# Compact robotic arc welding cell

**Who and why**
- Small fabrication shops weld repeat batches of tube frames by hand and can't find enough welders.
- They need an enclosed arc welding cell, with a six-axis robot arm and a two-station turntable, that one operator can load while the arm welds.
- We build 60 a year. Mid-priced: well below a custom line, but not the cheapest cell on offer.

**Work**
- First job: ladder frames of 40 × 20 × 2 mm steel tube, 410 mm wide, 1,050 and 660 mm long, each with two cross tubes. All cross-tube joints are welded from above in one clamping.
- 100 kg on each station; 3 kg at the arm's end.
- Half turn of the table within 6 s. Joints return to within ±0.5 mm.
- Work is loaded by hand 850 to 1,100 mm above the floor.

**Place**
- Bay 2.8 m wide, 6 m deep and 3.1 m high, including the operator's controls. An aisle runs along one long side.
- Indoor shop with spatter and fume. No pit or foundation.
- Arrives as one wired unit; the operator's controls may travel separately. At most 2,200 kg without controller and welding source.

**Connections**
- 400 V three-phase, 32 A; 3.5 kW for all motion drives.
- Our existing arm controller and 300 A welding source, both cabinets of their own.
- DN 200 extraction duct, shop air, shielding gas, 15 kg wire spools.

**Safety**
- ISO 10218-2, category 3, PL d; distances to ISO 13855; wiring to EN 60204-1.
- No direct view of the arc from the loading side or the aisle.
- Service access at least 700 mm wide, with a way out that needs no key.

**Maker**
- We build welding machinery, arms included, with our own fabrication, machining, paint and assembly shops. The usual foundries, moulders, forges, gear cutters, platers, electronics assemblers and drive suppliers are within reach.

**Design reasoning**

## What the half turn decides

The table must turn 180° in 6 s with 100 kg on each station, beside a person. Stopping distance therefore limits its speed. The loaded table has an estimated inertia of 167 kg m². At 35°/s (0.61 rad/s) it holds 31 J.

- **Time:** 180/35 = 5.1 s, plus 0.4 s for the ramps, gives 5.5 s. The ramp needs 167 × 0.61/0.4 = 255 N m; the gearmotor is rated at 300, with 480 at peak.
- **Stopping:** a 5 N m brake behind 200:1 gives 1,000 N m and stops the table in 0.10 s, or 30 mm at the 949 mm rim. With 5 mm to trip the safety edge and 29 mm of reaction travel, the total is 64 mm. The edge yields 80. The 1,000 N m is twice the drive's peak, so the supplier must confirm that the gearbox stands it in an emergency stop.
- **Faster fails:** 40°/s would need 77 mm and leave just 3 in hand; 45°/s would need 91.

## Where table, arm and operator stand

| Choice | Taken | Alternative | Why it loses |
|---|---|---|---|
| Table axis | at the front wall; a divider on the table closes the opening | wholly inside the cabin | about 920 mm more deck and wall, plus a powered door to wait for |
| Starting the turn | two palm buttons on a separate console | light curtain | one that detects 30 mm stands about 460 mm before the sweep, and can't see a person already inside it |
| Holding position | drive presses a dog on a hard stop | brake alone | 10 arcmin of gearbox play would be 2.5 mm at the outermost joint |
| Station plates | 20 mm aluminium | 20 mm steel | 92 kg more each; stopping travel grows from 64 to about 75 mm of the edge's 80 |
| Torch cable | through a hollow wrist | outside the wrist | a loose loop sweeps over clamps that stand 315 mm above the plate |
| Arm mounting | riser on the skid | hung overhead | needs a portal of its own above the light cabin |

The arm's swivel axis stands 1,530 mm behind the table's. Its bend axis reaches 150 + 570 + √(640² + 200²) = 1,390 mm. The farthest joint of the long frame is 1,450 mm away. Leaning the torch 25° brings the bend axis to about 1,100 mm from the shoulder, which can reach 1,240.

## A table that stops in the same place

A crossed roller bearing of 240 mm carries the table on a welded pedestal. The gearmotor hangs on a keyed shaft below it, held by a torque arm. A pillow block steadies the shaft and is shimmed to it, because the pedestal is welded. Two keys at each end share the braking torque: 1,000 N m on a 20 mm radius is 25 kN each, or about 145 MPa where the keys stand 3 mm into the hub.

At each end a 136 J damper slows the dog. The drive then presses it on a hardened screw 572 mm off the axis with 300/0.572 = 520 N.

A 100 kg load at a plate's outer edge puts 340 N m into each 80 × 40 × 3 beam at its root, about 24 MPa. Each plate sits on one dowel in a round hole and one in a slot. If it warms by 30 K more than the frame, it grows 0.7 mm between them; the slot allows 2 mm each way, and the bolt holes 0.75 mm.

Welding current returns through a copper slip ring and brush, so it bypasses the bearing.

## Six axes carrying 3 kg

Link masses are estimates. The tool's centre is taken 100 mm beyond the flange and up to 100 mm off its axis.

| Axis | Needs | Drive gives | Carried by |
|---|---|---|---|
| S, swivel | 50 kg m² stretched out; 400 N m reaches 150°/s in 0.33 s | 0.8 kW, 120:1, 400 N m | reducer's main bearings |
| L, shoulder | 44 kg m × 9.81 = 430 N m | 1.3 kW, 121:1, 600 N m | reducer; lower arm at about 20 MPa under the 1,500 N m peak |
| U, elbow | 13 kg m × 9.81 = 130 N m | 0.5 kW, 101:1, 245 N m | reducer's main bearings |
| R, roll | 1.2 kg m × 9.81 = 12 N m | 100 W, 80:1, 20 N m | crossed roller and ball bearing |
| B, bend | 12 N m | 100 W, belt, 80:1, 20 N m | crossed roller and thin section bearing |
| T, twist | 3 × 9.81 × 0.1 = 2.9 N m | 100 W, belt, 50:1 in all, 8 N m | crossed roller bearing |

The roll shaft is a crank: a rear ring, an offset bridge and a hollow journal. The 22 mm torch cable enters beside the bridge and leaves on the axis. The bridge is 24 × 14 mm with rounded edges. The 43 N m peak is 930 N at the bridge's 46 mm radius, and bends its 124 mm length at about 50 MPa.

All six servos have brakes. S, L and U also have padded stops 1° past their range.

## Making 60 a year

Welded tube and laser-cut sheet need no dedicated dies. The arm's hollow, curved links justify patterns for sand casting, with about 1.5° of draft and 3 mm of stock on machined faces.

| Pieces | Material | Process |
|---|---|---|
| Skid, posts, wall, door and table frames | S235 tube | sawn, drilled, welded, painted |
| Deck, feet, pads, lifting lugs | S235 plate | laser cut, drilled |
| Pedestal and riser | S235 | welded; bearing seat and arm seat machined afterwards |
| Wall sheets, hood, console panels | DC01, 1.5 and 2 mm | laser cut, folded where needed |
| Station plates | aluminium 6061-T6 | laser cut, drilled, milled |
| Arm base | cast iron | sand cast, machined |
| Turret, lower arm, elbow, fork, wrist, belt covers | aluminium A356 | sand cast, machined |
| Table hub and shaft, roll shaft | C45 | turned, milled or broached |
| Hollow flange, twist pinion | 42CrMo4 | turned, hobbed, hardened, ground |
| Fixture rails and rests | C45 bar | sawn, counterbored |
| Slip ring; fixture pads | copper | laser cut; turned |
| Flaps and arc strips; cable clamps | CR; NBR rubber | water-jet cut |

Servos, reducers, bearings, gearmotor, feeder, torch, toggle clamps and safety devices are bought.

## Leads that survive the swivel

Eight leads rise through the 56 mm swivel bore and fill about a quarter of it. Rubber clamps at the base and lower arm keep each joint's slack separate. The wrist leads loop round the roll shaft, so they roll rather than twist. The feeder's foot and the torch seat insulate welding voltage from the arm. Earth leads of 10 mm² join the frames to the skid.

## Assembly and service

The skid comes first, then pedestal and drive, front frame, table, and the arm while the sides are open. Walls, services, hood and console follow. Grease nipples serve the main reducers. A hatch under the forearm reaches the plugs of the bend and twist motors.

## Check against the brief

- **Bay:** width and height met, at 2.47 and 2.75 m; depth in doubt. It is 5.29 m as drawn, with the console, but the scanner that safety asks for below pushes the console outward by about 0.68 m, which leaves 0.03 m for the scanner's tolerance. The door opens into the aisle.
- **Mass:** met by estimate, about 1,830 kg; to be weighed.
- **One unit, no foundation:** no foundation is met, with eight levelling brackets that take floor anchors. Moving the cell in one piece is to be tested. Four lugs on the skid's rails take it off the truck, under a spreader frame 2.4 m wide that keeps the slings off the walls. By estimate the mass centre lies 1.3 m behind the skid's front, so the front lugs carry 58% of 18 kN. If one of them takes all of that, 10.5 kN shears 2 × 18 × 12 mm of plate at 24 MPa. The overhanging table bends each rail with about 1.3 kN m, or 27 MPa, and the ends sag about 3 mm, without the help of deck and walls. In the bay, 3.1 − 2.75 = 0.35 m above the hood is too little for slings, so the cell rolls in on skates up to 110 mm high, under the rails beside the lugs. Toe jacks then lower it on to its levelling screws.
- **Loads:** 100 kg is met for strength: a beam that carries it all bears 2 × 24 = 48 MPa, and S235 yields at 235. The fatigue of its root weld has to be worked out. 3 kg is met for drive torque; the reducers' tilting ratings need the supplier's confirmation.
- **Joints in one clamping:** within reach; torch clearance to be tested.
- **Half turn:** to be timed. It takes 180/35 + 0.4 = 5.5 s, which leaves 0.5 s to release the brake and settle on the stop.
- **±0.5 mm:** to be tested. An error at the stop grows 1.5 times at the outermost joint. Heat alone can break the limit: a plate 30 K warmer than the frame pushes the long frame's farthest joint, 912 mm along the plate from the round dowel hole, 0.64 mm away. That dowel must move to the middle of the plate's length, where the table's frame needs a new seat for it; that leaves 412 mm and 0.29.
- **Loading height:** met; the work lies at 945 to 965 mm.
- **Power:** met as rated motor output, 3.45 kW in total; the input with losses is to be tested. The arm is off while the table turns, so at most 2.9 kW runs at once, which leaves 0.6 kW for losses.
- **Connections:** provided. The cabinets' outlines must be checked against the rear deck. Fume capture is to be tested, as the roof is open around the hood.
- **Arc view:** met for anyone standing, missed for anyone crouching beside the front corner. The 60 mm between each end of the divider and the safety edge would show the arc to someone standing beside the front corner. From the console, those sight lines end on the walls. A soft rubber strip on each side wall, behind the safety edge and clear of it, narrows the slit to 15 mm; on the divider it would strike the parked arm. Past strip and divider, a sight line can lean at most 27° toward the work, and the nearest joint needs atan(490/693) = 35°. Under the divider's ends, though, the front is open from the lower guards at 600 mm up to 850. Through there, an eye 0.5 m before the cell and 850 − 590 × 115/693 = 750 mm above the floor sees the short frame's outer joint. A rubber apron under each end of the divider, and wall strips that reach as far down, must close it; the aprons' way over the guards has to be worked out.
- **Access:** met; 790 mm at the door stop, with an inside escape handle.
- **Safety:** missed for anyone but the operator. Two-channel circuits are planned to category 3, PL d; to be validated. Wiring to EN 60204-1 isn't shown yet: wire sizes, bonding and insulation have to be checked. The service door has switches but no guard lock, so the arm's stopping time and its distance from the door have to be worked out to ISO 13855; if the distance is too short, the door needs a lock that still opens from inside. The palm buttons stand 520 mm from the sweep and need 1,600 × 0.20 = 320 mm, with 0.05 s allowed for their own circuit on top of the 0.15 s of reaction and braking. That relies on their shrouds; without them the standard adds 250 mm. They protect only the person pressing them. For others, a safety laser scanner must watch the sweep, with a fence on each side, or its field would reach into the aisle. With 0.08 s allowed for the scanner on top of the 0.15 s, a field 300 mm above the floor must reach 1,600 × 0.23 + 1,200 − 0.4 × 300 = 1,450 mm before the sweep. The operator, now about 770 mm from the sweep, must stand outside that field, so the console moves out by about 680 mm. The scanner's tolerance comes on top; the final field and the console's place have to be worked out to ISO 13855.
- **Cost:** not costed.

Other trade-offs:
- The axis stops don't prevent a folded arm from hitting itself, so the controller limits L, U and B together.
- The deck's M10 bolts hold in a 4 mm wall, so 15 N m is their limit.
- The first iron base is sectioned at the foot to look for shrinkage.
- Some cut edges under skid and table are drawn sharp; the shop blunts them by hand before painting.
- Keeping sparks in is missed. Walls end 94 mm above the deck, so sparks can escape there. Sheet skirts must close the gap, on the door too, with openings for the cables. The larger opening under the table, between the lower guards, needs a screen round the gearmotor. The cable openings, the door skirt's way past the earth stud at its hinge and the flap's way over the screen have to be worked out.

The model that follows doesn't have the scanner, the fences, the console's new place, the divider's aprons, the longer strips, the skirts, the screen or the moved dowels and their seats yet. I won't release it without them.

design.py (build123d, millimetres) builds the pieces and their assembly, and ends with product, the parts list, where each made piece names the folder of its shop programs. Part 1 of 7:

FILE: design.py
"""Compact arc welding cell: skid, cabin and hood, a two-station turntable, a six-axis hollow-wrist arm and a two-hand console."""

import functools
import math
from bisect import bisect
from collections import defaultdict, namedtuple
from contextlib import contextmanager
from itertools import accumulate

from build123d import *


# ---------------------------------------------------------------- sizes: skid and cabin
SKID_W, SKID_L, SKID_FRONT = 2330, 3680, -10
SKID_TUBE, SKID_WALL = 100, 4
CROSS_Y = (465, 1290, 1910, 2460, 3080)  # cross members under pedestal, riser and deck seams
DECK_T, DECK_INSET = 6, 8
DECK_BOLT_X, DECK_BOLT_Y = 1095, (810, 950, 1240, 2230)  # at 15 N m, these bolts draw the deck down on the rails for welding
DECK_SEAMS = (SKID_FRONT + DECK_INSET, CROSS_Y[1], CROSS_Y[3], SKID_FRONT + SKID_L - DECK_INSET)
DECK = SKID_TUBE + DECK_T
BRACKET_Y = (120, 1370, 3570)  # levelling brackets along each side
BRACKET_W, BRACKET_OUT, BRACKET_H, BRACKET_T, BRACKET_Z = 110, 60, 76, 6, 10
JACK_AT, ANCHOR_AT, ANCHOR_HOLE = (20, 34), (-22, 34), 14  # on each bracket; the hole takes an M12 floor anchor
HOIST_Y, HOIST_T, HOIST_HOLE = CROSS_Y[::3], 12, (33, 14, 18)  # lifting lugs, each for a 2 t shackle; skates go under the rails beside them
CABIN_W, CABIN_L, CABIN_H = 2300, 2680, 2150
TUBE, TUBE_WALL, TUBE_R = 40, 3, 4
SHEET_T, SHEET_RECESS = 1.5, 10
PLATE_BREAK, SHEET_BREAK = 0.5, 0.3  # on cut edges that a hand meets
POST_X, CAP_T = (CABIN_W - TUBE) / 2, 3
WALL_Z = 200  # lower edge of the wall frames
FIELD_H = CABIN_H - WALL_Z - 3 * TUBE  # between one lower rail and two upper ones
DOOR_POST_Y, REAR_POST_Y = 1780, CABIN_L - TUBE / 2
WALLS = {"Side": (DOOR_POST_Y - 1.5 * TUBE, 2), "Rear": (CABIN_W - 2 * TUBE, 2), "Short": (REAR_POST_Y - DOOR_POST_Y - TUBE, 1)}  # width and fields
FOOT_T, FOOT_L, FOOT_W = 6, 170, 100
FOOT_BOLTS, FOOT_Z = ((120, -28), (120, 28)), DECK + FOOT_T
CORNER_FOOT, CORNER_BOLTS = 170, ((125, 90), (90, 125))
WALL_BOLT_Z = (300, 680, 1280, 1880)  # frame to post
HEADER_Z = 1945
GUARD_X, GUARD_H = 395, 600  # inner edge and top of the lower guards
DOOR_GAP, DOOR_TOP = 8, 2100
DOOR_W = REAR_POST_Y - DOOR_POST_Y - TUBE - 2 * DOOR_GAP
HINGE_D, HINGE_L, HINGE_Z = 20, 120, (300, 1990)
LOCK_Z, STOP_BOX_Z, STOP_LEAD_Z, DOOR_STOP_Z = 1045, 1155, 1010, 1245
LOCK_SQUARE, CAM_T, HANDLE_HUB = 8, 3, 8
INTERLOCK, INTERLOCK_SCREWS, INTERLOCK_GAP, INTERLOCK_Z = (25, 88, 21), 78, 4, 1380  # sensor and actuator alike
INTERLOCK_Y = (TUBE + DOOR_GAP - INTERLOCK_GAP - INTERLOCK[0]) / 2  # off the middle of post and stile
DOOR_PIN = Vector(-CABIN_W / 2 - HINGE_D / 2, REAR_POST_Y - TUBE / 2 - DOOR_GAP / 2)
SWITCH_AT, SWITCH_SCREWS = Vector(2 * TUBE - CABIN_W / 2, REAR_POST_Y), (15, 40)  # hinge switch
SWITCH_ROD_D, SWITCH_ROD_L, SWITCH_FOOT, SWITCH_H = 8, 110, 34, 38
COUPLING_D, COUPLING_L, COUPLING_HUB, COUPLING_TONGUE, COUPLING_Z = 25, 30, 10, (6, 4), 2  # between rod and hinge switch
SIGN_W, SIGN_H, SIGN_Z = 450, 160, 2050
PLATE_W, PLATE_H, PLATE_X = 180, 80, 1005  # type plates on the skid
EDGE_Z, EDGE_L, EDGE_DEPTH, EDGE_TRAVEL = 615, 1320, 90, 80  # pressure-sensitive edges
EDGE_RAIL = (20, 35, 2)  # depth, width, wall
SLIT_AT, SLIT_L, SLIT_T, SLIT_BAR, SLIT_REACH = (18, 1385), 1070, 4, 25, 155  # rubber strips that hide the arc beside the divider; the steel bar ends behind the pressed safety edge
SLIT_SCREWS = (-500, -250, 0, 250, 500)
BEAM_Y, BEAM_H, BEAM_FOOT_T, BEAM_SCREW = (75, 905), 60, 5, 55
HOOD_Y, HOOD_Z = sum(BEAM_Y) / 2, CABIN_H + BEAM_FOOT_T + BEAM_H
HOOD_TOP_W, HOOD_TOP_L, HOOD_W, HOOD_H, HOOD_SLOPE, HOOD_LIP, HOOD_R = 1000, 300, 1480, 360, 56, 38, 2
HOOD_SCREW_X = (-520, 520)
SPIGOT_D, SPIGOT_H = 200, 170  # DN 200 duct, EN 1506
CLEANER_AT, STAND_Z, STAND_BOLTS, STAND_SCREW = (700, 1560), 1100, 120, 52
TERMINAL_AT, TERMINAL_EARTH = (0, 2960), (-170, 75, 30)  # terminal box, and the stud of its PE bar
DUCT_L, TABLE_DUCT = 400, (325, 860)  # the first of three ducts that keep spatter off the table's leads where the station plate doesn't
ARM_DUCTS, TABLE_DUCTS = [(x, 2200) for x in (-90, 90)], [(TABLE_DUCT[0], TABLE_DUCT[1] + k * DUCT_L) for k in range(3)]
PANEL_AT, PANEL_W, PANEL_T, PANEL_Z, PANEL_SCREWS = (-420, 2885), 240, 4, 55, [(x, 30) for x in (-100, 100)]  # service panel
PANEL_X = {"torch": 65, "gas": 20, "return": -25, "air": -70}
SPOOL_AT, SPOOL_D, SPOOL_W = (800, 3230), 340, 130  # case for a K300 wire spool, EN ISO 544
GUIDE_X, GUIDE_W, GUIDE_WINDOW, GUIDE_T, GUIDE_SCREWS = 925, 100, 64, 10, 70  # the wire conduit's eye on the rear wall

# ---------------------------------------------------------------- sizes: turntable
TABLE_Y, TABLE_TURN = 70, -20
TABLE_TOP, STATION_T = 870, 20
STATION_IN, STATION_OUT, STATION_HALF, STATION_CUT = 50, 800, 610, (150, 100)
FRAME_H, SPINE_H = 80, 120
FRAME_Z = TABLE_TOP - STATION_T - FRAME_H
SPINE_U, OUTER_U, FRAME_HALF = 100, 580, 560
RAIL_R, RAIL_D, RAIL_WALL = 690, 32, 2
DIVIDER_R, DIVIDER_TOP, CENTRE_POST = 940, 1920, 60
POST_FOOT_L, POST_FOOT_T, POST_SUNK = 140, 10, 10  # the divider post's foot plate lies so far under the frame's top
WING_GAP, WING_SHIM_T, WING_SHIMS = 3, 2, 2  # play above and below a divider sheet, and the strips at its outer flange
PAD_T = 20
PEDESTAL_W, PEDESTAL_L, PEDESTAL_WALL = 300, 200, 8
PEDESTAL_HOLES = [(-PEDESTAL_W / 2, -20, z) for z in (190, 280)]
PILLOW_HIGH, PILLOW_BOLTS, PILLOW_Z, PILLOW_PACK, PILLOW_SHIM = 57.2, 159, 455, 25, 2  # UCP210
PEDESTAL_FRONT = PILLOW_HIGH + PILLOW_SHIM + PILLOW_PACK  # behind the table's axis
PEDESTAL_MID = PEDESTAL_FRONT + PEDESTAL_L / 2
PEDESTAL_BOLTS = [(x, y) for x in (-170, 0, 170) for y in (-132, 132)]
HEAD_Z, HEAD_T = 610, 25
SLEW_BORE, SLEW_OD, SLEW_W, SLEW_INNER_PCD, SLEW_OUTER_PCD = 115, 240, 28, 139, 217  # crossed roller bearing
SLEW_Z = HEAD_Z + HEAD_T - 3
CENTRE_PLATE_T, HUB_PCD, HUB_Z = 15, 128, 555
HUB_TOP = TABLE_TOP - STATION_T - SPINE_H - CENTRE_PLATE_T
SHAFT_D, SHAFT_END_D, SHAFT_Z, SHAFT_L = 50, 40, 334, 297
KEY_W, KEY_H, KEY_L, KEYWAY_DEEP, KEY_Z = 12, 8, 70, 3.3, (372, 593)  # DIN 6885 A, two at each end
GEARBOX_Z, GEARBOX_H, GEARBOX_PCD, TORQUE_ARM = 270, 140, 100, 125
GEARMOTOR_AXIS = Vector(0, 8, GEARBOX_H / 2)  # the motor lies along x, beside the hollow shaft's axis
TORQUE_ARM_T, BUSH_D, BUSH_L, LUG_T, LUG_SHIM = 15, 40, 36, 12, 2
BUSH_Z = GEARBOX_Z - (TORQUE_ARM_T + BUSH_L) / 2
LUG_Z = (BUSH_Z - LUG_SHIM - LUG_T, BUSH_Z + BUSH_L + LUG_SHIM)
# With both stations loaded, table and rotor have 167 kg m2: 31 J at full speed, which the brake takes in 0.10 s and 30 mm at the rim.
# With 5 mm to trip and 50 ms to react, that is 64 mm of a safety edge's travel. The palm buttons need 320 mm to the sweep (ISO 13855), and have 520.
TABLE_RATIO, TABLE_BRAKE, TABLE_SPEED = 200, 5, 35  # gearing, N m at the motor, degrees a second
DOG_R, DOG_V, DOG_Z, DOG_T = 530, 60, GUARD_H + 30, 20  # stop dogs under the frame; a finger has room between them and the guards
STOP_HEAD, STOP_HEAD_Y = (50, 90, 140), 465
STOP_SCREW_AT, REST_H = (572, 660), 5  # off the table's axis, and high; head of a dog's rest button
STOP_Y, DAMPER_Z, SENSOR_Z = {-1: 502, 1: 537}, 680, 644  # damper and position switch of each side
DAMPER_L, DAMPER_STROKE, SENSOR_GAP = 110, 25, 4
EARTH_AT, EARTH_LUG = (625, -150), (172, -78)  # return socket of the right station, and its lug on the slip ring
SLIP_D, SLIP_BORE, SLIP_T, SLIP_SCREWS, BRUSH_R, BRUSH_SCREW = 330, 156, 8, (100, 190), 145, 36
FLAP_T, FLAP_SCREWS, FLAP_SCREW_Z, FLAP_ROOT = 3, (300, 400, 500), 750, 24
SEAT_V, SEAT_T, STATION_BOLT_U, STATION_PIN_U = FRAME_HALF - 1.5 * TUBE, 20, (200, 520), 360  # solid bars under each station plate
STATION_SLOT = 16  # for the second dowel
SUPPORT_H, FIXTURE_RAIL, RAIL_SCREW, ANGLE_H = 25, (450, 40, 50), 135, 88
CLAMP_BLOCK, CLAMP_SCREWS, CLAMP_REACH, CLAMP_PIVOT = (70, 70, 60), (44, 44), 180, (22, 76)
WORK_W, WORK_H, WORK_RUNG, WORK_BAR = 40, 20, 330, {"Long": 1050, "Short": 660}
WORK_Z = SUPPORT_H + FIXTURE_RAIL[2]
RAIL_PIN = WORK_RUNG / 2 + WORK_W + 6.2  # two dowels in each rail set the work's width
# Each fixture on the table's axes: the middle of rails and work, the rails' places along the divider, clamps with the way of their arms, copper pads, stop angles, and the work.
# Every tube lies against dowels or angles, and under a clamp that presses it on to a rail or a rest.
FIXTURES = {
    "Left": dict(side=-1, middle=-305, rails=(-400, -120, 392), clamps=[(-670, -260, 0), (-300, -540, 0), (-295, -300, 90), (-300, 55, 0), (-315, 572, -90)],
                 pads=[(-570, -325), (-685, 245)], bar="Long", bars=(15, -45), rungs=(-120, 392),
                 angles=[(-370, -421, -90), (-400, -100, 90), (-210, -100, 90), (-400, 372, -90), (-210, 372, -90), (-490, 540, 90), (-120, 480, 90)]),
    "Right": dict(side=1, middle=548, rails=(-430, 190), clamps=[(420, -250, -90), (553, 10, 0), (183, -120, 0), (548, 370, -90)],
                  pads=[(660, -300), (400, 360)], bar="Short", bars=(-120, -120), rungs=(-430, 190),
                  angles=[(440, -451, -90), (500, -410, 90), (640, -410, 90), (450, 210, 90), (640, 210, 90), (363, 210, 90), (733, 210, 90)]),
}

# ---------------------------------------------------------------- sizes: arm
ARM_Y, ARM_Z = 1600, 735
RISER_W, RISER_WALL, RISER_PLATE, RISER_FOOT, RISER_BOLTS = 350, 8, 400, 500, 430
RISER_TOP_T, RISER_HOLDS, RISER_HOLD_D, DOWEL_Y, PIN_SHANK = 23, 170, 18, 138, 6  # milled flat in the welded riser
SHOULDER_X, SHOULDER_Z, LOWER_ARM, ELBOW_OFFSET, FOREARM, WRIST = 150, 450, 570, 200, 640, 200
POSE = {"S": 0, "L": 0, "U": 24, "R": 0, "B": 66, "T": 33}  # from an upright lower arm and a level, straight forearm
PARKED = {"L": -35, "U": 28, "B": 7}  # the arm draws back so far from the divider's sweep before the table turns
# U is measured against the lower arm; with L it gives the forearm -210 to 245 in space.
RANGES = {"S": (-170, 170), "L": (-90, 155), "U": (-120, 90), "R": (-150, 150), "B": (-90, 135), "T": (-200, 200)}
BASE_FOOT, BASE_FOOT_T, BASE_BOLTS, BASE_D, BASE_H = 310, 20, 260, 286, 166
BASE_DECK = (92, 112)  # underside and top of the web that carries the swivel reducer
WINDOW_AT, WINDOW, WINDOW_R, HARNESS_CLAMP_T = (-149, 0, 55), (110, 62), 12, 12  # from the connector box into the base
LANES = {"L motor": (44, 8), "S motor": (34, 7), "L encoder": (26, 5), "S encoder": (18, 5), "power": (4, 16), "signal": (-10, 7), "torch": (-26, 16), "gas": (-44, 6)}  # each lead's place there, and its diameter
BOX_END, BOX_W, BOX_H = -255, 170, 138  # connector box behind the base
TURRET_Z, TURRET_D, TURRET_FLOOR = 170, 332, 198
CABLE_BORE, SWIVEL_MOTOR_X = 56, -70
OVERRUN = 1  # from the end of S, L or U to its stop
RIM_R, SWIVEL_LUG, STOP_PAD = 157, (148, 205, 12, 146), (45, 16, 5)  # the turret's lug: from and to off the axis, half width, lower edge
SHOULDER_DOG_R, SHOULDER_DOG_Y, SHOULDER_DOG_W, BUFFER_D, BUFFER_H = 119, -106, 28, 25, 25
ELBOW_DOG_R, ELBOW_DOG_Y, ELBOW_DOG, ELBOW_LUG = 90, -86, (60, 28), (56, 36)  # dog on the lower arm and lugs on the elbow, along the buffers and across
# Mastering: at 0, a 6 mm pin passes through both links of S, L and U, so far off the axis; a 6 mm blade lies in the notches of both links of R, B and T.
MASTER, MASTER_R = 6, {"S": -154, "L": 84, "U": 60.5}
SHOULDER_SEAT, SHOULDER_MOTOR = -85, -35  # faces across the arm for reducer and motor
ELBOW_SEAT, ELBOW_MOTOR = -70, -25
# Rows of the cast links: along, across from and to, high from and to, fullness, parting.
TURRET_ROWS = [(186, -152, 158, -146, 146, 2.2, 0), (225, -138, 178, -124, 128, 2.8, 0), (280, -108, 206, -104, 104, 3.6, 0), (345, -52, 238, -90, 70, 4.5, 0),
               (400, 14, 253, -86, 44, 5, 0), (445, 42, 258, -85, 26, 5, 0), (558, 42, 258, -85, 12, 5, 0)]
TURRET_ROOM = [(201, -128, 152, -120, 122, 2.4, 0), (240, -118, 172, -106, 110, 3, 0), (280, -96, 194, -94, 93, 3.6, 0), (338, -46, 222, -81, 63, 4.4, 0), (408, 34, 228, -76, 30, 4.8, 0)]
LOWER_ARM_ROWS = [(-95, -172, -123, -95, 95, 5, 0), (10, -176, -123, -94, 94, 5, 0), (70, -186, -125, -76, 76, 5, 0), (130, -196, -134, -62, 62, 5, 0),
                  (200, -198, -138, -58, 58, 5, 0), (400, -198, -138, -55, 55, 5, 0), (450, -194, -133, -56, 56, 5, 0), (510, -168, -108, -66, 66, 5, 0),
                  (562, -152, -103, -75, 75, 5, 0), (645, -150, -103, -75, 75, 5, 0)]
LOWER_ARM_POCKETS = ((144, 205, -186), (213, 288, -188), (296, 371, -188), (379, 450, -185))  # from, to and floor
NOSE_ROWS = [(200, -71, 71, -71, 74, 2, 0), (270, -62, 62, -50, 58, 2.3, 0), (350, -56, 56, -40, 33, 2.6, 0), (402, -52, 52, -36, 12, 2.6, 0)]
TROUGH_ROWS = [(208, -50, 50, -40, 56, 2.4, 0), (270, -48, 48, -40, 48, 2.4, 0), (350, -44, 44, -40, 42, 2.6, 0), (440, -44, 44, -40, 42, 2.6, 0)]
WRIST_ROWS = [(-38, -57, 39, -38, 38, 5, 0), (10, -57, 39, -38, 38, 5, 0), (60, -57, 41, -36, 36, 4, 0), (100, -57, 50, -44, 44, 3, 0), (130, -55, 54, -52, 52, 2.1, 0)]
GUARD_SCREW_Z, GUARD_FACE, GUARD_SPACER = (160, 345), -201, 32  # cable guard on the lower arm
GUARD_LANES, GUARD_CLAMP, GUARD_CLAMP_Z = {"power": 14, "signal": 30, "torch": -14, "gas": -30}, (104, 38), (190, 318)  # each lead's place behind it, and its two rubber clamps
BARREL_REAR, BARREL_FRONT, BARREL_R, ROLL_D, RETAINER_PCD = -100, 175, 84, 148, 133
JUNCTION = (-95, 75, -75, 62)  # box on the elbow: from and to along the forearm, then in height
JUNCTION_FACE, JUNCTION_ENTRY_Y, JUNCTION_ENTRY_Z, FEEDER_PAD = -118, -98, (-28, 4), 88
ENTRY_D, ENTRY_WALL = 24, 7  # the holes by which leads leave that box
GROMMETS = {"Power": ("a cable of 16", [(0, 0, 16)]), "Signal": ("four leads of 5 to 7", [(-4, 4, 7), (-4, -4, 6), (4, -4, 5), (4, 4, 5)]), "Loop": ("a bundle of 10", [(0, 0, 9.5)])}
ROLL_WALL, ROLL_SPLINE, ROLL_MOTOR = -52, -44, -63  # faces along the roll axis
ROLL_BEARING, FORK_REAR, FORK_WEB, JOURNAL_PCD = 161, 190, 206, 65
BRIDGE_R, BRIDGE_W, BRIDGE_X, BRIDGE_ROUND = (39, 53), 24, (14, 138), 6  # the roll shaft's bridge
LOOP_X, LOOP_R, LOOP_TURN, TIE_X = (-14, 26), 64, 150, 62  # the wrist leads' loop round the roll shaft
LEAD_GROOVE, LEAD_R = 14, 30  # it is open to the journal's bore: the plugs pass there, and the leads are laid in one by one
BUNG_AT, BUNG_D, BUNG_L, BUNG_PITCH = (232, -12, -47), 26, 11, 6  # where they enter the motors' room
HATCH_AT, HATCH, HATCH_RIM, HATCH_T = (301, 0, -114.5), (110, 76), 12, 2  # under the forearm, to reach the motors' plugs
MOTOR_PLUG, PLUG_NOSE = (12, 6, 9), (7, 3)  # reach, half width and height; diameter and length
CLAMP_GAP = 0.5  # between barrel and retainer, whose screws so clamp the roll bearing
JUNCTION_BLOCKS = {"Power": (-10, 32, 96, 30), "Encoder": (10, -48, 72, 18)}  # place on the lid, length and height
# Each reducer runs in a closed grease room, with a nipple at one end and a plug at the other
CORD, GROOVE_W, GROOVE_DEEP, ROLL_RING = 2, 2.7, 1.5, (66, 1.5, 1.2)  # O-rings; bore, cord and recess of the roll drive's
PORT_M, PORT_PITCH, PORT_DEEP, GREASE_WAY = 10, 1, 11, 6  # for nipples DIN 71412 and plugs DIN 906
SWIVEL_PORT, SWIVEL_RISER_R, SLEEVE_RING, RISER_RING = (144.5, 100), 70, 35, 8  # off the axis and high; bores of the O-rings
SHOULDER_PORT, ELBOW_PORT, HUB_WEB, ROLL_NIPPLE_R = (41, -48, SHOULDER_Z), (-74.5, -37, -ELBOW_OFFSET), 19, 27
PRONG = [(196, 14, 30), (410, 16, 400), (692, 60, 50), (692, -38, 48), (420, -112, 250), (196, -112, 36)]
PRONG_IN, PRONG_FACE, COVER_H, COVER_WALL = 62, 76, 22, 4
COVER_SCREWS = [(209, -25), (300, 2), (440, 8), (570, 28), (570, -58), (420, -96)]
FORK_HOLDS, FORK_HOLD_BORE, FORK_HOLD_D, FORK_HOLD_DEEP = [(216, -72), (386, -72), (588, -15)], 7, 16, 4  # under the covers
BELT_PITCH, BELT_W, PULLEY_TEETH, BELT_TEETH, BELT_Y = 3, 9, 24, {"B": 279, "T": 233}, 86  # HTD 3M
PULLEY_W, WRIST_MOTOR_Z = 13, -72
BELT_SPAN = {k: (n - PULLEY_TEETH) * BELT_PITCH / 2 for k, n in BELT_TEETH.items()}
WRIST_MOTOR_X = {k: FOREARM - math.sqrt(c ** 2 - WRIST_MOTOR_Z ** 2) for k, c in BELT_SPAN.items()}
WRIST_SIDE = {"B": 1, "T": -1}
MOTOR_PLATE_T, MOTOR_PLATE_SCREWS = 4, (64, 52)
BEND_SEAT, BEND_OUTPUT, TWIST_CHEEK = 70, 38, -60  # faces along the bend axis
WRIST_FACE, WRIST_D, WRIST_BORE, WRIST_GAP, WRIST_PCD, FLANGE_PCD = 166, 116, 45, 46, 102, 59
MODULE, PINION_TEETH, FLANGE_TEETH, MITRE_TEETH, BACKLASH = 1, 18, 60, 20, 0.03
PINION_FACE, FLANGE_FACE = (47, 59), (-36, -26)  # where the teeth begin and end
PINION_BEARING_Z, PINION_HUB, PINION_SLIT, COLLAR, COLLAR_SCREW = (13, 38), (8, 12), 0.8, (18, 9), (6.3, 2.5)
CHAMBER_FLOOR, CHAMBER_SEAL = 126, (48, 3.5, 3.1)  # the flange gear's room; bore, cord and fitted width of its rear seal
FLANGE_BEARING_Z, FLANGE_NUT, NOSE_END, GASKET_GAP = -3, (68, 77, 8), 24, 0.8  # from the wrist's face; thread, diameter and width of the nut
TWIST_SHAFT_Y = -MODULE * (PINION_TEETH + FLANGE_TEETH) / 2
STOCK, DRAFT, RIDGE = 3, 1.5, 1.2  # on castings

# Bought drives. A servo: frame, pilot, bolt circle and thread, flange, shaft, and the lengths of stator, brake and encoder.
Servo = namedtuple("Servo", "name frame pilot pcd screw flange shaft reach stator brake encoder grams")
SERVOS = {
    "Swivel": Servo("AC servo motor 200 V 0.8 kW 4 N m, 24 V brake 5 N m, absolute encoder, oil-tight shaft", 80, 70, 90, 5, 9, 16, 38, 125, 38, 30, 4600),
    "Shoulder": Servo("AC servo motor 200 V 1.3 kW 6.2 N m, 24 V brake 10 N m, absolute encoder, oil-tight shaft", 130, 110, 145, 8, 12, 22, 50, 100, 36, 26, 8800),
    "Elbow": Servo("AC servo motor 200 V 0.5 kW 3.2 N m, 24 V brake 4 N m, absolute encoder, oil-tight shaft", 80, 70, 90, 5, 9, 16, 38, 92, 34, 26, 3600),
    "Wrist": Servo("AC servo motor 200 V 100 W 0.32 N m, 24 V brake 0.35 N m, absolute encoder, oil-tight shaft", 40, 30, 46, 4, 5, 8, 16, 62, 30, 22, 700),
}
# A cycloidal reducer: case, pilot and its length, flange, bolt circle and thread; height, diameter, bolt circle and thread of the output.
Reducer = namedtuple("Reducer", "name ratio d pilot sunk flange pcd screw high out out_pcd out_screw bore offset grams")
REDUCERS = {
    "Swivel": Reducer("hollow cycloidal reducer 120 to 1, 490 N m, with angular contact main bearings and seals", 120, 222, 182, 6, 20, 204, 8, 62, 176, 140, 10, CABLE_BORE, SWIVEL_MOTOR_X, 13500),
    "Shoulder": Reducer("cycloidal reducer 121 to 1, 600 N m, with angular contact main bearings and seals", 121, 183, 150, 24, 16, 168, 8, 40, 140, 110, 10, 0, 0, 8900),
    "Elbow": Reducer("cycloidal reducer 101 to 1, 245 N m, with angular contact main bearings and seals", 101, 133, 106, 22, 14, 121, 6, 35, 96, 72, 8, 0, 0, 3400),
}
INPUT_TEETH, CENTRE_TEETH, CENTRE_FACE, CENTRE_BORE = 28, 112, (3, 15), 80  # the swivel reducer's first stage, from its offset motor to its axis
INPUT_HUB_D = 25  # its input gear's hub lies under the teeth's roots
SPLINE_D, SPLINE_W, SPLINE_PCD, CUP_D, CUP_L, CUP_PCD = 60, 6.5, 54, 43, 21.4, 19  # strain wave set 17
BEND_UNIT_D, BEND_UNIT_FLANGE, BEND_UNIT_PCD, BEND_OUT_D, BEND_OUT_PCD = 63, 80, 72, 46, 27
TRUNNION_PCD, TWIST_GEARBOX = 49, (26, 80)
BEARINGS = {"Roll front": ("crossed roller bearing", 80, 120, 16), "Roll rear": ("sealed ball bearing 6906-2RS,", 30, 47, 9), "Bend": ("sealed thin section bearing 6812-2RS,", 60, 78, 10),
            "Flange": ("preloaded slim crossed roller bearing", 70, 86, 8), "Pinion": ("ball bearing 6802,", 15, 24, 5), "Input": ("sealed ball bearing 688-2RS,", 8, 16, 5)}
SEALS = {"Roll": (90, 110, 8), "Flange": (72, 85, 8)}
FEEDER_X, FEEDER_FLOOR, FEEDER_SCREWS, FEEDER_BRACKET_T, WIRE_Y = -300, -100, (120, 70), 8, 115
NECK_Z, NECK_R, NECK_BEND, NOZZLE_END = 215, 120, 22, 125
TORCH_CABLE_BOW = 42  # between the prongs: the length that the straight wrist needs
NOZZLE_WAY = Vector(0, -math.sin(math.radians(NECK_BEND)), math.cos(math.radians(NECK_BEND)))
CAP_WALL, BOARD_Y = 1.5, -32
SOCKET_THREAD, SOCKET_HOLE, SOCKET_KEY = 30, 30.5, (18, 5)  # a welding socket; reach and width of the notch for its key
BASE_EARTH, PLATE_EARTH = (-228, 40, BOX_H + 4), (-58, -36)  # earth pad on the base, and stud on the connector plate
# On the connector plate. A flanged socket: name, flange, pitch of its screws, their thread, barrel.
Socket = namedtuple("Socket", "name flange pitch screw barrel grams")
SOCKETS = {"Motor": Socket("keyed circular connector shell 36, 48 poles, 500 V, 40 A power contacts, with its plug", 63.5, 49.2, 4, 52, 420),
           "Encoder": Socket("keyed circular connector shell 20, 17 poles, shielded, with its plug", 38, 29.4, 3, 29, 130)}
SOCKET_AT = {"Motor": (-48, 19), "Encoder": (16, 42), "torch": (55, 13), "gas": (64, -32)}
BOARD_W, BOARD_H, BOARD_T, BOARD_HOLES = 100, 44, 1.6, (90, 34)  # encoder backup board
BOARD_CELL_Y = -11.5  # its holder for an AA cell
BOARD_PLUGS = {"controller": (9, 2, 16), "L": (-15, 15, 6), "S": (1, 15, 6), "elbow": (23, 15, 12)}  # middle and poles of its JST PH plugs

# ---------------------------------------------------------------- sizes: console
CONSOLE_AT, CONSOLE_TURN = (-400, -1350), -14
CONSOLE_W, CONSOLE_L, CONSOLE_Z, CONSOLE_H, CONSOLE_T = 510, 160, 735, 66, 2
DESK_W, DESK_SLOPE, DESK_H, ROOF_W = 274, 52, 92, 584
BUTTON_HOLE = 22.5  # IEC 60947-5-1
BUTTONS = [(-105, 40, "White"), (-73, 40, "Red"), (73, 40, "Black"), (105, 40, "Blue"), (-105, 87, "Key"), (-73, 87, "Red"), (-41, 87, "White"),
           (41, 87, "White"), (73, 87, "Yellow"), (105, 87, "Green")]  # across the desk and down its slope
STOP_BUTTON, PALM_AT = (0, 34), (198, 14)
LENSES = {"White": "white plastic", "Red": "#d8283c plastic", "Black": "black plastic", "Blue": "#30c0e0 plastic", "Yellow": "#b0a820 plastic", "Green": "#108060 plastic", "Key": "chrome"}
COLUMN, COLUMN_Y, COLUMN_Z, LEVER_Z, COLUMN_TIE_Z = 50, -35, 90, (185, 370), 175
CONSOLE_FOOT_D, CONSOLE_FOOT_T, CONSOLE_ANCHORS, STEM, STEM_H = 360, 12, 300, 40, 600
CONSOLE_SCREWS, CONSOLE_LEAD, CONSOLE_BLOCK_X, CONSOLE_FLOOR_T = (300, 132), (60, -20), 125, 3
Gland = namedtuple("Gland", "thread cable flats high stub nut_flats nut_high")
GLANDS = {-1: Gland(16, 8, 19, 23, 10, 22, 5), 1: Gland(32, 20, 36, 35, 12, 41, 7)}  # left and right, EN 62444

BLUE, ARM_BLUE, GREY, CREAM = "#2456e0 paint", "#3f6ff0 paint", "#a9b2b8 paint", "#e6e2da paint"
S235, DC01, ALU, ALU_SHEET, ALU_CAST = "mild steel S235", "steel DC01", "aluminium 6061-T6", "aluminium 5052-H32", "aluminium A356"
PITCH = {3: 0.5, 4: 0.7, 5: 0.8, 6: 1, 8: 1.25, 10: 1.5, 12: 1.75, 16: 2, 18: 1, 22: 1.5, 25: 1.5, 30: 1.5, 68: 1}  # fine from M18
CLEAR = {3: 3.4, 4: 4.5, 5: 5.5, 6: 6.6, 8: 9, 10: 11, 12: 13.5, 16: 17.5}
X, Y, Z = Vector(1, 0, 0), Vector(0, 1, 0), Vector(0, 0, 1)
ON_FLOOR = (Align.CENTER, Align.CENTER, Align.MIN)

# ---------------------------------------------------------------- sizes: protective earth
STUD_FLANGE, STUD_L, TERMINAL_T, TERMINAL_L, TERMINAL_D, BOND_LOOP = 2, 16, 2, 26, 6.8, 45
WALL_BOND_X, BOND_Z, BOND_STEP = CABIN_W / 2 - TUBE, WALL_Z + TUBE / 2, 80
DOOR_BOND_TURN = 25  # the door's lead leaves its rail at this angle, and turns down on the hinge's axis
# A lead of 10 mm2 (EN 60204-1) from each weldment to a stud of its own on the deck: its place, the way of its stud, the way that the lead leaves, and the step to the deck's stud
BONDS = {
    "terminal box": (Vector(*TERMINAL_AT, DECK) + TERMINAL_EARTH, Y, X, Y * BOND_STEP),
    "pedestal": (Vector(-60, TABLE_Y + PEDESTAL_FRONT + PEDESTAL_L, BOND_Z), Y, -X, Y * 120),
    "riser": (Vector(-RISER_W / 2, ARM_Y, BOND_Z), -X, Y, -X * 120),
    "arm base": (Vector(BASE_EARTH[1], ARM_Y - BASE_EARTH[0], ARM_Z + BASE_EARTH[2]), Z, X, Y * 50),
    "connector plate": (Vector(-PLATE_EARTH[0], ARM_Y - BOX_END + PANEL_T, ARM_Z + BOX_H / 2 + PLATE_EARTH[1]), Y, X, Y * 50),
    "front frame": (Vector(-750, TUBE, BOND_Z), Y, X, Y * 300),
    "door frame": (Vector(-POST_X, DOOR_POST_Y + TUBE / 2, WALL_Z - TUBE), Y, X, Vector(50, BOND_STEP)),
    "left wall": (Vector(-POST_X, 1690, WALL_Z), -Z, -Y, -X * 10),
    "right wall": (Vector(WALL_BOND_X, 1600, BOND_Z), -X, Y, -X * BOND_STEP),
    "short wall": (Vector(WALL_BOND_X, 2050, BOND_Z), -X, Y, -X * BOND_STEP),
    "rear wall": (Vector(-750, CABIN_L - TUBE, BOND_Z), -Y, X, -Y * BOND_STEP),
}


# ---------------------------------------------------------------- the list of pieces, and what each tells the shop
PIECES, FEATURES, DRAWING = {}, defaultdict(dict), []
Cut = namedtuple("Cut", "kind points way d depth more")


def piece(entry):
    """Enters make_<piece>() in the list of pieces. For a family, entry gives name and entry from the function's arguments."""
    def enter(function):
        def named(*size):
            name, line = entry(*size) if callable(entry) else (function.__name__[5:].replace("_", " ").capitalize(), entry)
            PIECES.setdefault(name, dict(line) if "bought" in line else {"folder": name.lower().replace(" ", "_"), **line})
            return name

        @functools.cache
        @functools.wraps(function)
        def build(*size):
            DRAWING.append(named(*size))
            shape = function(*size)
            DRAWING.pop()
            return shape
        build.named = named
        return build
    return enter


def made(material, finish, **more):
    return piece({"material": material, "finish": finish, **more})


def unit(name, finish, material, grams, **more):
    return {"bought": name, "finish": finish, "material": material, "grams": round(grams) if grams >= 1 else grams, **more}


def bought(*line, **more):
    return piece(unit(*line, **more))


def note(**features):
    FEATURES[DRAWING[-1]].update(features)


def thread(male, d, pitch, start, end, at=Vector(), way=Z):
    ends = {word: [round(v, 3) for v in at + way * along] for word, along in (("from", start), ("to", end))}
    PIECES[DRAWING[-1]].setdefault("threads", []).append({"male": male, "d": d, "pitch": pitch, **ends})


# ---------------------------------------------------------------- sketches and patterns
def sin(angle):
    return math.sin(math.radians(angle))


def cos(angle):
    return math.cos(math.radians(angle))


def tan(angle):
    return math.tan(math.radians(angle))


def facing(at, way):
    """A plane at a point whose z runs along way."""
    return Plane(at, Y if abs(way.X) > 0.9 else X, way)


def bolt_circle(at, way, pcd, count, start=0):
    return [facing(at, way).from_local_coords((pcd / 2 * cos(start + 360 * k / count), pcd / 2 * sin(start + 360 * k / count))) for k in range(count)]


def bolt_square(at, way, a, b):
    return [facing(at, way).from_local_coords((i * a / 2, j * b / 2)) for i, j in ((-1, -1), (1, -1), (1, 1), (-1, 1))]


def outline(corners, plane=Plane.XY):
    """A sketch through corners (x, y) or (x, y, radius)."""
    if sum(a[0] * b[1] - a[1] * b[0] for a, b in zip(corners, corners[1:] + corners[:1])) < 0:
        corners = corners[::-1]
    with BuildSketch(plane) as sketch:
        Polygon(*[c[:2] for c in corners], align=None)
        for corner in corners:
            if corner[2:] and corner[2]:
                fillet(sketch.vertices().sort_by_distance((*corner[:2], 0))[0], corner[2])
    return sketch.sketch


def oblong(x0, x1, y0, y1, r=0):
    return [(x0, y0, r), (x1, y0, r), (x1, y1, r), (x0, y1, r)]


def centred(w, h, r=0):
    return oblong(-w / 2, w / 2, -h / 2, h / 2, r)


def octagon(w, h, cut, r=0):
    a, b = w / 2, h / 2
    return [(x, y, r) for x, y in ((a, b - cut), (a - cut, b), (cut - a, b), (-a, b - cut), (-a, cut - b), (cut - a, -b), (a - cut, -b), (a, cut - b))]


def mirrored(half):
    """The whole of an outline that is symmetric about x = 0."""
    return half + [(-c[0], *c[1:]) for c in half[::-1]]


# ---------------------------------------------------------------- features, each for the BuildPart that calls it
def revolved(profile, at=(0, 0, 0), way=Z, mode=Mode.ADD):
    plane = facing(at, way)
    revolve(outline(profile, Plane(at, plane.x_dir, -plane.y_dir)), Axis(at, way), mode=mode)


def rod(at, way, d, length, mode=Mode.ADD):
    with Locations(facing(at, way)):
        Cylinder(d / 2, length, align=ON_FLOOR, mode=mode)


def block(x0, x1, y0, y1, z0, z1, r=0, mode=Mode.ADD):
    extrude(outline(oblong(x0, x1, y0, y1, r), Plane.XY.offset(z0)), z1 - z0, mode=mode)


def lying(profile, at, way, pull):
    """A round cast body whose axis lies in the parting; profile runs from rim to rim, and both ends are ridged for draft."""
    (r0, h0), (r1, h1) = profile[0][:2], profile[-1][:2]
    low, high = h0 - r0 * tan(RIDGE), h1 + r1 * tan(RIDGE)
    with BuildPart() as drum:
        revolved([(0, low - 1), (r0, low - 1), *profile, (r1, high + 1), (0, high + 1)], at, way)
        for h, inward in ((low, way), (high, -way)):
            for side in (1, -1):
                split(bisect_by=Plane(Vector(at) + way * h, z_dir=inward - pull * side * tan(RIDGE)))
    return drum.part


def boss(at, way, d, length, pull=None):
    """A cast boss that ends at a point; pull is given if it lies in the parting."""
    side = [(d / 2 + length * tan(2), -length), (d / 2, 0)]
    add(lying(side, at, way, pull)) if pull else revolved([(0, -length), *side, (0, 0)], at, way)


def drafted(corners, plane, above, below, r):
    """A cast block that tapers both ways from the parting plane, with rounded edges."""
    with BuildPart() as lump:
        extrude(outline(corners, plane), above, taper=DRAFT)
        extrude(outline([(c[0], -c[1], *c[2:]) for c in corners], Plane(plane.origin, plane.x_dir, -plane.z_dir)), below, taper=DRAFT)
        ends = lump.faces().sort_by(Axis(plane.origin, plane.z_dir))
        if r:
            fillet(ends[0].edges() + ends[-1].edges(), r)
    return lump.part


def turned(profile):
    """A body turned about z from corners (r, z) or (r, z, chamfer)."""
    points = []
    for before, here, after in zip(profile[-1:] + profile, profile, profile[1:] + profile[:1]):
        for other in (before, after) if here[2:] else (here,):
            step = here[2] / math.dist(here[:2], other[:2]) if here[2:] else 0
            points.append((here[0] + (other[0] - here[0]) * step, here[1] + (other[1] - here[1]) * step))
    note(profile=points)
    revolved(points)


def box_tube(length, w=TUBE, h=TUBE, wall=TUBE_WALL, r=TUBE_R, mitre=0):
    """Box section along z from 0. With mitres, length is that of the middle and the +x side is the short one."""
    note(section={"type": "box", "w": w, "h": h, "wall": wall, "r": r}, length=length, mitre=mitre)
    over = w / 2 * tan(mitre)
    with BuildSketch(Plane.XY.offset(-over)) as section:
        RectangleRounded(w, h, r)
        RectangleRounded(w - 2 * wall, h - 2 * wall, r - wall, mode=Mode.SUBTRACT)
    extrude(section.sketch, length + 2 * over)
    if mitre:
        split(bisect_by=Plane((0, 0, 0), Y, (-sin(mitre), 0, cos(mitre))))
        split(bisect_by=Plane((0, 0, length), Y, (-sin(mitre), 0, -cos(mitre))))


def bend_allowance(angle, t, r):
    return math.radians(abs(angle)) * (r + t * (0.38 if r <= t else 0.43 if r <= 3 * t else 0.5))


def sheet(corners, t, holes=(), windows=(), bends=(), r=0):
    """Sheet on z = 0 with holes (x, y, d) and windows, folded along lines (x, angle) to either side of x = 0."""
    with BuildSketch() as flat:
        add(outline(corners)) if isinstance(corners, list) else Circle(corners / 2)
        for x, y, d in holes:
            with Locations((x, y)):
                Circle(d / 2, mode=Mode.SUBTRACT)
        for window in windows:
            add(outline(window), mode=Mode.SUBTRACT)
    face, r, far = flat.sketch.face(), r or t, 5000
    note(flat=face, thickness=t, bends=bends, radius=r)
    if not bends:
        extrude(face, t)
        return
    parts = []
    for side in (1, -1):
        place, start = Location(), 0
        for x, angle in [*sorted((abs(x), angle) for x, angle in bends if x * side > 0), (far, 0)]:
            half = bend_allowance(angle, t, r) / 2
            strip = face & Face.make_rect(x - half - start, 2 * far, Plane((side * (start + x - half) / 2, 0, 0)))
            legs = [Solid.extrude(f, Z * t) for f in strip.faces()]
            parts += [leg.moved(place) for leg in legs]
            if angle:
                hinge = Axis((side * (x - half), 0, t + r if angle > 0 else -r), Y * math.copysign(1, -side * angle))
                ends = [f for leg in legs for f in leg.faces() if abs(f.center().X - hinge.position.X) < 1e-6]
                parts += [Solid.revolve(f, abs(angle), hinge).moved(place) for f in ends]
                place *= Pos(hinge.position) * Rot(0, -side * angle, 0) * Pos(-hinge.position) * Pos(-2 * side * half, 0, 0)
                start = x + half
    add(parts)


def fold_lines(t, r, first, *legs):
    """Bend lines and the flat's end, from the straight length up to the first bend and (angle, straight length) for each leg."""
    lines, x = [], first
    for angle, length in legs:
        lines.append((x + bend_allowance(angle, t, r) / 2, angle))
        x += bend_allowance(angle, t, r) + length
    return lines, x


def break_rim(*sides, size=PLATE_BREAK):
    """A milled chamfer round the outline of a plate, on the faces that look these ways."""
    note(broken=sides, rim=size)
    chamfer([edge for side in sides for edge in faces().sort_by(Axis((0, 0, 0), side))[-1].outer_wire().edges()], size)


def deburr():
    """The cut edges of a sheet, but for its small holes, are broken by hand on both sides."""
    note(deburred=True)
    across = lambda edge: abs(edge.length - FEATURES[DRAWING[-1]]["thickness"]) < 0.001
    rim = [edge for face in faces() if any(map(across, face.edges())) for edge in face.edges()]
    chamfer([edge for edge in rim if not across(edge) and not (edge.is_closed and edge.radius < 100)], SHEET_BREAK)


def both_ways(lines):
    return lines + [(-x, angle) for x, angle in lines]


def cut(kind, points, way, d, depth, more=None):
    return Cut(kind, [Vector(p) for p in (points if isinstance(points, list) else [points])], way, d, depth, more)


def drill(points, way, d, depth):
    return cut("drill", points, way, d, depth)


def sink(points, way, d, depth):
    """A drilled recess that ends in the drill's point."""
    return cut("sink", points, way, d, depth)


def tap(points, way, m, depth, through=False):
    return cut("tap", points, way, m, depth, through)


def seat(points, way, d, depth, cored=0):
    """An H7 bore with a lead-in chamfer; cored is the hole that is there before."""
    return cut("seat", points, way, d, depth, cored)


def spot(floors, way, d, height, cored=0):
    """A round milled face or pocket, given by its floor and cleared to a height above it."""
    return cut("spot", [Vector(p) - way * height for p in (floors if isinstance(floors, list) else [floors])], way, d, height, cored)


def skim(floor, way, size, height):
    """An open milled face, given by its middle and its size."""
    return cut("skim", Vector(floor) - way * height, way, 0, height, size)


def back_face(floor, way, d, height, through):
    """A round face on the far side of a wall, cut through a hole in it."""
    return cut("back", floor, way, d, height, through)


def pocket(points, way, size, r, depth):
    """A milled pocket or keyway with corners of radius r."""
    return cut("pocket", points, way, 2 * r, depth, size)


def slit(middle, way, size, width):
    """A saw cut into the end of a hub."""
    return cut("slit", Vector(middle) - way * width / 2, way, 0, width, size)


def port(mouth, way, length):
    """A grease way of this length, with a fine thread at its mouth."""
    return cut("port", mouth, way, PORT_M, PORT_DEEP, length)


def ring_groove(bore, at, way):
    """A groove for an O-ring in a face; way leads into the metal."""
    revolved(oblong(bore / 2, bore / 2 + GROOVE_W, 0, GROOVE_DEEP), at, way, Mode.SUBTRACT)


def notch(point, way, size, depth):
    """A mastering notch; size is a pocket's, with None for the blade's width."""
    return pocket(point, way, tuple(side or MASTER for side in size), 2.5, depth)


def round_over(start, end, way, d, r):
    """An edge rounded by a cutter of diameter d, whose axis runs from start to end."""
    return cut("round", start, way, d, r, Vector(end) - Vector(start))


def machine(*cuts):
    """Faces, bores and holes, each from its points along its way."""
    FEATURES[DRAWING[-1]].setdefault("cuts", []).extend(cuts)
    for c in cuts:
        r = c.d / 2
        profile = [(0, 0), (r, 0), (r, c.depth), (0, c.depth)]
        if c.kind == "seat":
            profile[1:2] = [(r + 0.5, 0), (r, 0.5)]
        if c.kind == "sink":
            profile[3] = (0, c.depth + r / tan(59))
        for p in c.points if c.kind == "tap" else ():
            thread(False, c.d, PITCH[c.d], 0, c.depth, p, c.way)
        if c.kind == "tap" and not c.more:
            core, deep = (c.d - PITCH[c.d]) / 2, c.depth + 2 * PITCH[c.d]
            profile[3:] = [(core, c.depth), (core, deep), (0, deep + core / tan(59))]
        if c.kind == "port":
            thread(False, c.d, PORT_PITCH, 0, c.depth, c.points[0], c.way)
            core, deep, bore = (c.d - PORT_PITCH) / 2, c.depth + 2 * PORT_PITCH, GREASE_WAY / 2
            profile[3:] = [(core, c.depth), (core, deep), (bore, deep + (core - bore) / tan(59)), (bore, c.more), (0, c.more + bore / tan(59))]
        with BuildPart() as tool:
            if c.kind == "pocket" and c.d == min(c.more):
                with BuildSketch():
                    SlotOverall(max(c.more), c.d, 90 * (c.more[1] > c.more[0]))
                extrude(amount=c.depth)
            elif c.kind in ("skim", "pocket", "slit"):
                extrude(outline(centred(*c.more, r)), c.depth)
            elif c.kind == "round":
                run = facing((0, 0, 0), c.way).to_local_coords(c.more)
                with BuildSketch(Plane((0, 0, 0), Z.cross(run), run)) as cutter:
                    Rectangle(2 * r, c.depth, align=(Align.CENTER, Align.MIN))
                    with Locations((-r, c.depth), (r, c.depth)):
                        Circle(c.depth, mode=Mode.SUBTRACT)
                extrude(cutter.sketch, run.length)
                with Locations((0, 0, 0), run):
                    add(Solid.make_cylinder(r, c.depth) - Solid.make_torus(r, c.depth, Plane.XY.offset(c.depth)))
            else:
                revolved(profile)
        with Locations(*[facing(p, c.way) for p in c.points]):
            add(tool.part, mode=Mode.SUBTRACT)


def casting(outside, rooms=None):
    """The raw casting: its outer body less what the cores keep free."""
    note(outside=outside, rooms=rooms)
    add(outside)
    if rooms:
        add(rooms, mode=Mode.SUBTRACT)


def involute(teeth):
    """Radius and half angle of a 20 degree tooth, from root to tip."""
    pitch = MODULE * teeth / 2
    base, root, tip = pitch * cos(20), pitch - 1.25 * MODULE, pitch + MODULE
    roll = lambda r: math.tan(math.acos(min(base / r, 1))) - math.acos(min(base / r, 1))
    half = (math.pi * MODULE / 2 - BACKLASH) / (2 * pitch) + roll(pitch)
    return [(r, math.degrees(half - roll(r))) for r in (root + (tip - root) * k / 5 for k in range(6))]


def toothed(teeth, flank, z):
    """The sketch of a gear at height z, with a tooth on +x."""
    with BuildSketch(Plane.XY.offset(z)) as wheel:
        with BuildLine():
            for k in range(teeth):
                up, down, following = ([(r * cos(360 * n / teeth + s * a), r * sin(360 * n / teeth + s * a)) for r, a in flank] for n, s in ((k, -1), (k, 1), (k + 1, -1)))
                Spline(*up)
                Line(up[-1], down[-1])
                Spline(*down[::-1])
                Line(down[0], following[0])
        make_face()
    return wheel.sketch


# ---------------------------------------------------------------- flowing bodies
def section(x, y0, y1, z0, z1, n, mid, slope):
    """The outline across X at x: y0 to y1 wide at height mid, z0 to z1 high. n: 2 an ellipse, 3 full, 6 nearly square; (above, below) if they differ. Both halves lean in from mid by slope, the draft."""
    y, half, edges = (y0 + y1) / 2, (y1 - y0) / 2, []
    for high, power in zip((z1 - mid, z0 - mid), n if isinstance(n, tuple) else (n, n)):
        lean = min(slope * abs(high), 0.6 * half)
        turns = [k * math.pi / 400 for k in range(401)]
        rise = [abs(math.sin(t)) ** (2 / power) if 0 < k < 400 else 0 for k, t in enumerate(turns)]
        fine = [Vector(x, y + (half - lean * r) * math.copysign(abs(math.cos(t)) ** (2 / power), math.cos(t)), mid + high * r) for t, r in zip(turns, rise)]
        run = [0, *accumulate((b - a).length for a, b in zip(fine, fine[1:]))]
        spots = [(bisect(run, s := run[-1] * k / 12) - 1, s) for k in range(1, 12)]
        points = [fine[0], *(fine[i] + (fine[i + 1] - fine[i]) * ((s - run[i]) / (run[i + 1] - run[i])) for i, s in spots), fine[-1]]
        ways = [Vector(0, -lean, way * high).normalized() * (run[-1] / 12) for way in (1, -1)]
        edges.append(Edge.make_spline(points, ways, parameters=list(range(13)), scale=False))
    return Wire(edges)

def rounded(s, depth, how):
    """Rows that close the end s over depth: a "dome", a barrel about "y" or "z" (which narrows at its tip, for draft), or "flat" with an edge of that radius."""
    x, y0, y1, z0, z1, n, mid = s
    y, out = (y0 + y1) / 2, []
    for f in (0.12, 0.2, 0.3, 0.4, 0.5, 0.6, 0.7, 0.8, 0.87, 0.93, 0.97, 0.99, 1):
        fy, fz = {"dome": (f, f), "y": (1, f), "z": (f, 1 - (1 - f) ** 4 * 1.3), "flat": (1, 1)}[how]
        edge = abs(depth) * (1 - f) * (how == "flat")
        out.append((x + depth * (1 - math.sqrt(1 - f * f)), y + (y0 - y) * fy + edge, y + (y1 - y) * fy - edge, mid + (z0 - mid) * fz + edge, mid + (z1 - mid) * fz - edge, n, mid))
    return out


def even(rows):
    """Rows at even steps, on curves that pass through the given ones and never overshoot them: a loft through uneven sections bulges."""
    flat = [(*r[:5], *(r[5] if isinstance(r[5], tuple) else (r[5], r[5])), r[6]) for r in rows]
    steps = [math.hypot(b[0] - a[0], max(abs(v - u) for u, v in zip(a[1:5], b[1:5]))) for a, b in zip(flat, flat[1:])]
    rates = [[(v - u) / h for u, v in zip(a, b)] for a, b, h in zip(flat, flat[1:], steps)]
    slopes = [rates[0], *([2 * p * q / (p + q) if p * q > 0 else 0 for p, q in zip(a, b)] for a, b in zip(rates, rates[1:])), rates[-1]]
    out, count = [], min(max(round(sum(steps) / 20), 12), 36)
    for i in range(count):
        s, k = i * sum(steps) / (count - 1), 0
        while k < len(steps) - 1 and s > steps[k]:
            s, k = s - steps[k], k + 1
        t, h = s / steps[k], steps[k]
        r = [(1 + 2 * t) * (1 - t) ** 2 * a + t * (1 - t) ** 2 * h * p + t * t * (3 - 2 * t) * b + t * t * (t - 1) * h * q for a, b, p, q in zip(flat[k], flat[k + 1], slopes[k], slopes[k + 1])]
        out.append((*r[:5], (r[5], r[6]), r[7]))
    return out


def lofted(rows, start=None, end=None, at=Plane.XY):
    """A smooth solid along the x of a plane, through rows. start, end: (depth, "dome", "y", "z" or "flat") rounds that end off."""
    rows = even((rounded(rows[0], *start) if start else rows[:1]) + rows[1:-1] + (rounded(rows[-1], -end[0], end[1])[::-1] if end else rows[-1:]))
    near = [(rows[max(k - 1, 0)], rows[min(k + 1, len(rows) - 1)]) for k in range(len(rows))]
    steep = [min(math.hypot(1, max(abs(b[1] - a[1]), abs(b[2] - a[2])) / (b[0] - a[0])), 4) for a, b in near]
    return Solid.make_loft([at * section(*r, tan(DRAFT) * s) for r, s in zip(rows, steep)])


# ---------------------------------------------------------------- standard parts
SCREW_NORMS = {"Cap screw": "ISO4762", "Hex bolt": "ISO4017", "Button screw": "ISO7380", "Set screw": "ISO4026"}
CAP_HEADS = {3: (5.5, 2.5), 4: (7, 3), 5: (8.5, 4), 6: (10, 5), 8: (13, 6), 10: (16, 8), 12: (18, 10), 16: (24, 14)}  # diameter, key
BUTTON_HEADS = {4: (7.6, 2.2, 2.5), 5: (9.5, 2.75, 3), 6: (10.5, 3.3, 4)}  # diameter, height, key
HEXAGONS = {5: (8, 3.5, 4.7), 8: (13, 5.3, 6.8), 10: (16, 6.4, 8.4), 12: (18, 7.5, 10.8), 16: (24, 10, 14.8)}  # across flats, head, nut


def hexagon(flats, z, height, mode=Mode.ADD):
    extrude(outline([(flats / 2 / cos(30) * cos(a), flats / 2 / cos(30) * sin(a)) for a in range(0, 360, 60)], Plane.XY.offset(z)), height, mode=mode)


@piece(lambda kind, m, length: (f"{kind} M{m}x{length}", {"bought": f"{SCREW_NORMS[kind]} M{m}x{length}"}))
def make_screw(kind, m, length):
    with BuildPart() as screw:
        turned([(0, -length), (m / 2, -length, min(0.12 * m, 0.6)), (m / 2, 0), (0, 0)])
        if kind == "Cap screw":
            turned([(0, 0), (CAP_HEADS[m][0] / 2, 0), (CAP_HEADS[m][0] / 2, m, 0.08 * m), (0, m)])
            hexagon(CAP_HEADS[m][1], 0.45 * m, m, Mode.SUBTRACT)
        elif kind == "Hex bolt":
            hexagon(HEXAGONS[m][0], 0, HEXAGONS[m][1])
        elif kind == "Button screw":
            d, h, key = BUTTON_HEADS[m]
            revolved([(0, 0), (d / 2, 0), (d / 2, 0.2 * h), (0.4 * d, 0.65 * h), (0.6 * key, h), (0, h)])
            hexagon(key, 0.4 * h, h, Mode.SUBTRACT)
        else:
            hexagon(m / 2, -m / 2, m, Mode.SUBTRACT)
    return screw.part


@piece(lambda m: (f"Nut M{m}", {"bought": f"ISO4032 M{m}"}))
def make_nut(m):
    with BuildPart() as nut:
        hexagon(HEXAGONS[m][0], 0, HEXAGONS[m][2])
        Hole(m / 2)
    return nut.part


@bought("rubber buffer 25 x 25 with an M8 stud", "black rubber", "rubber", 30)
def make_buffer():
    with BuildPart() as buffer:
        revolved([(0, -10), (4, -10), (4, 0), (BUFFER_D / 2, 0), (BUFFER_D / 2, BUFFER_H, 3), (0, BUFFER_H)])
        thread(True, 8, PITCH[8], 0, -10)
    return buffer.part


@bought("polyurethane bumper pad 45 x 16 x 5, 90 Shore A", "black rubber", "rubber", 4)
def make_stop_pad():
    with BuildPart() as pad:
        Box(*STOP_PAD, align=ON_FLOOR)
    return pad.part


@piece(lambda d, length: (f"Dowel {d}x{length}", {"bought": f"ISO2338 {d}x{length}"}))
def make_dowel(d, length):
    with BuildPart() as dowel:
        turned([(0, 0), (d / 2, 0, 0.5), (d / 2, length, 0.5), (0, length)])
    return dowel.part


@piece(lambda bore, cord: (f"O ring {bore}x{cord}", {"bought": f"ORING {bore}x{cord}"}))
def make_o_ring(bore, cord):
    with BuildPart() as ring:
        Torus((bore + cord) / 2, cord / 2)
    return ring.part


@piece(lambda m: (f"Grease nipple M{m}", unit(f"grease nipple DIN 71412 A, M{m} x 1 taper", "zinc steel", "steel", m * m / 15)))
def make_grease_nipple(m):
    with BuildPart() as nipple:
        turned([(0, -5.5), (m / 2, -5.5, 0.5), (m / 2, 0), (3, 1), (3, 3), (2.2, 6), (3.25, 7.5), (3.25, 8.5), (2, 10.5), (0, 10.5)])
        hexagon(m + 1, 0, 3)
        thread(True, m, PORT_PITCH, 0, -5.5)
    return nipple.part


@bought("screw plug DIN 906, M10 x 1 taper", "zinc steel", "steel", 4)
def make_grease_plug():
    with BuildPart() as plug:
        turned([(0, -8), (PORT_M / 2, -8, 0.5), (PORT_M / 2, 0), (0, 0)])
        hexagon(5, -4, 4, Mode.SUBTRACT)
        thread(True, PORT_M, PORT_PITCH, 0, -8)
    return plug.part


def earth_stud(at=Vector(), way=Z):
    revolved([(0, 0), (7, 0), (7, STUD_FLANGE), (3, STUD_FLANGE), (3, STUD_L - 0.5), (2.5, STUD_L), (0, STUD_L)], at, way)
    thread(True, 6, PITCH[6], STUD_FLANGE, STUD_L, at, way)


@bought("earthing weld stud M6 x 14 with a contact flange, capped for painting", "zinc steel", S235, 5)
def make_earth_stud():
    with BuildPart() as stud:
        earth_stud()
    return stud.part


@bought("ring terminal 10 mm2, M6", "zinc steel", "copper", 5)
def make_ring_terminal():
    with BuildPart() as terminal:
        block(-5.5, 14, -5.5, 5.5, 0, TERMINAL_T, 4)
        rod((12, 0, TERMINAL_D / 2 + 0.1), X, TERMINAL_D, TERMINAL_L - 12)
        machine(drill((0, 0, 0), Z, 6.4, TERMINAL_T))
    return terminal.part


@bought("serrated flange nut M6, DIN 6923", "zinc steel", "steel", 3)
def make_earth_nut():
    with BuildPart() as nut:
        rod((0, 0, 0), Z, 14, 1.1)
        hexagon(10, 0, 6)
        Hole(3)
        thread(False, 6, PITCH[6], 0, 6)
    return nut.part


def holes_at(points, d):
    return [(*tuple(p)[:2], d) for p in points]


def on_top(points, z):
    return [(*tuple(p)[:2], z) for p in points]


def square_of(a, b=None, z=0):
    return bolt_square((0, 0, z), Z, a, b or a)


# ---------------------------------------------------------------- skid
POSTS = {"front left": (-POST_X, TUBE / 2, 0), "front right": (POST_X, TUBE / 2, 90), "rear right": (POST_X, REAR_POST_Y, 180), "rear left": (-POST_X, REAR_POST_Y, -90),
         "left guard": (-GUARD_X - TUBE / 2, TUBE / 2, 90), "right guard": (GUARD_X + TUBE / 2, TUBE / 2, 0), "door": (-POST_X, DOOR_POST_Y, 0), "middle": (POST_X, DOOR_POST_Y, 180)}


def post_place(name, z):
    return Pos(*POSTS[name][:2], z) * Rot(0, 0, POSTS[name][2])


def foot_bolts(name, z):
    return [(post_place(name, z) * Pos(*p)).position for p in (FOOT_BOLTS if name in ("door", "middle") else CORNER_BOLTS)]


def duct_screws(ducts, z):
    return [p for at in ducts for p in bolt_square((*at, z), Z, 116, DUCT_L - 60)]


def deck_bolts():
    return [(s * DECK_BOLT_X, y, DECK) for s in (-1, 1) for y in DECK_BOLT_Y]
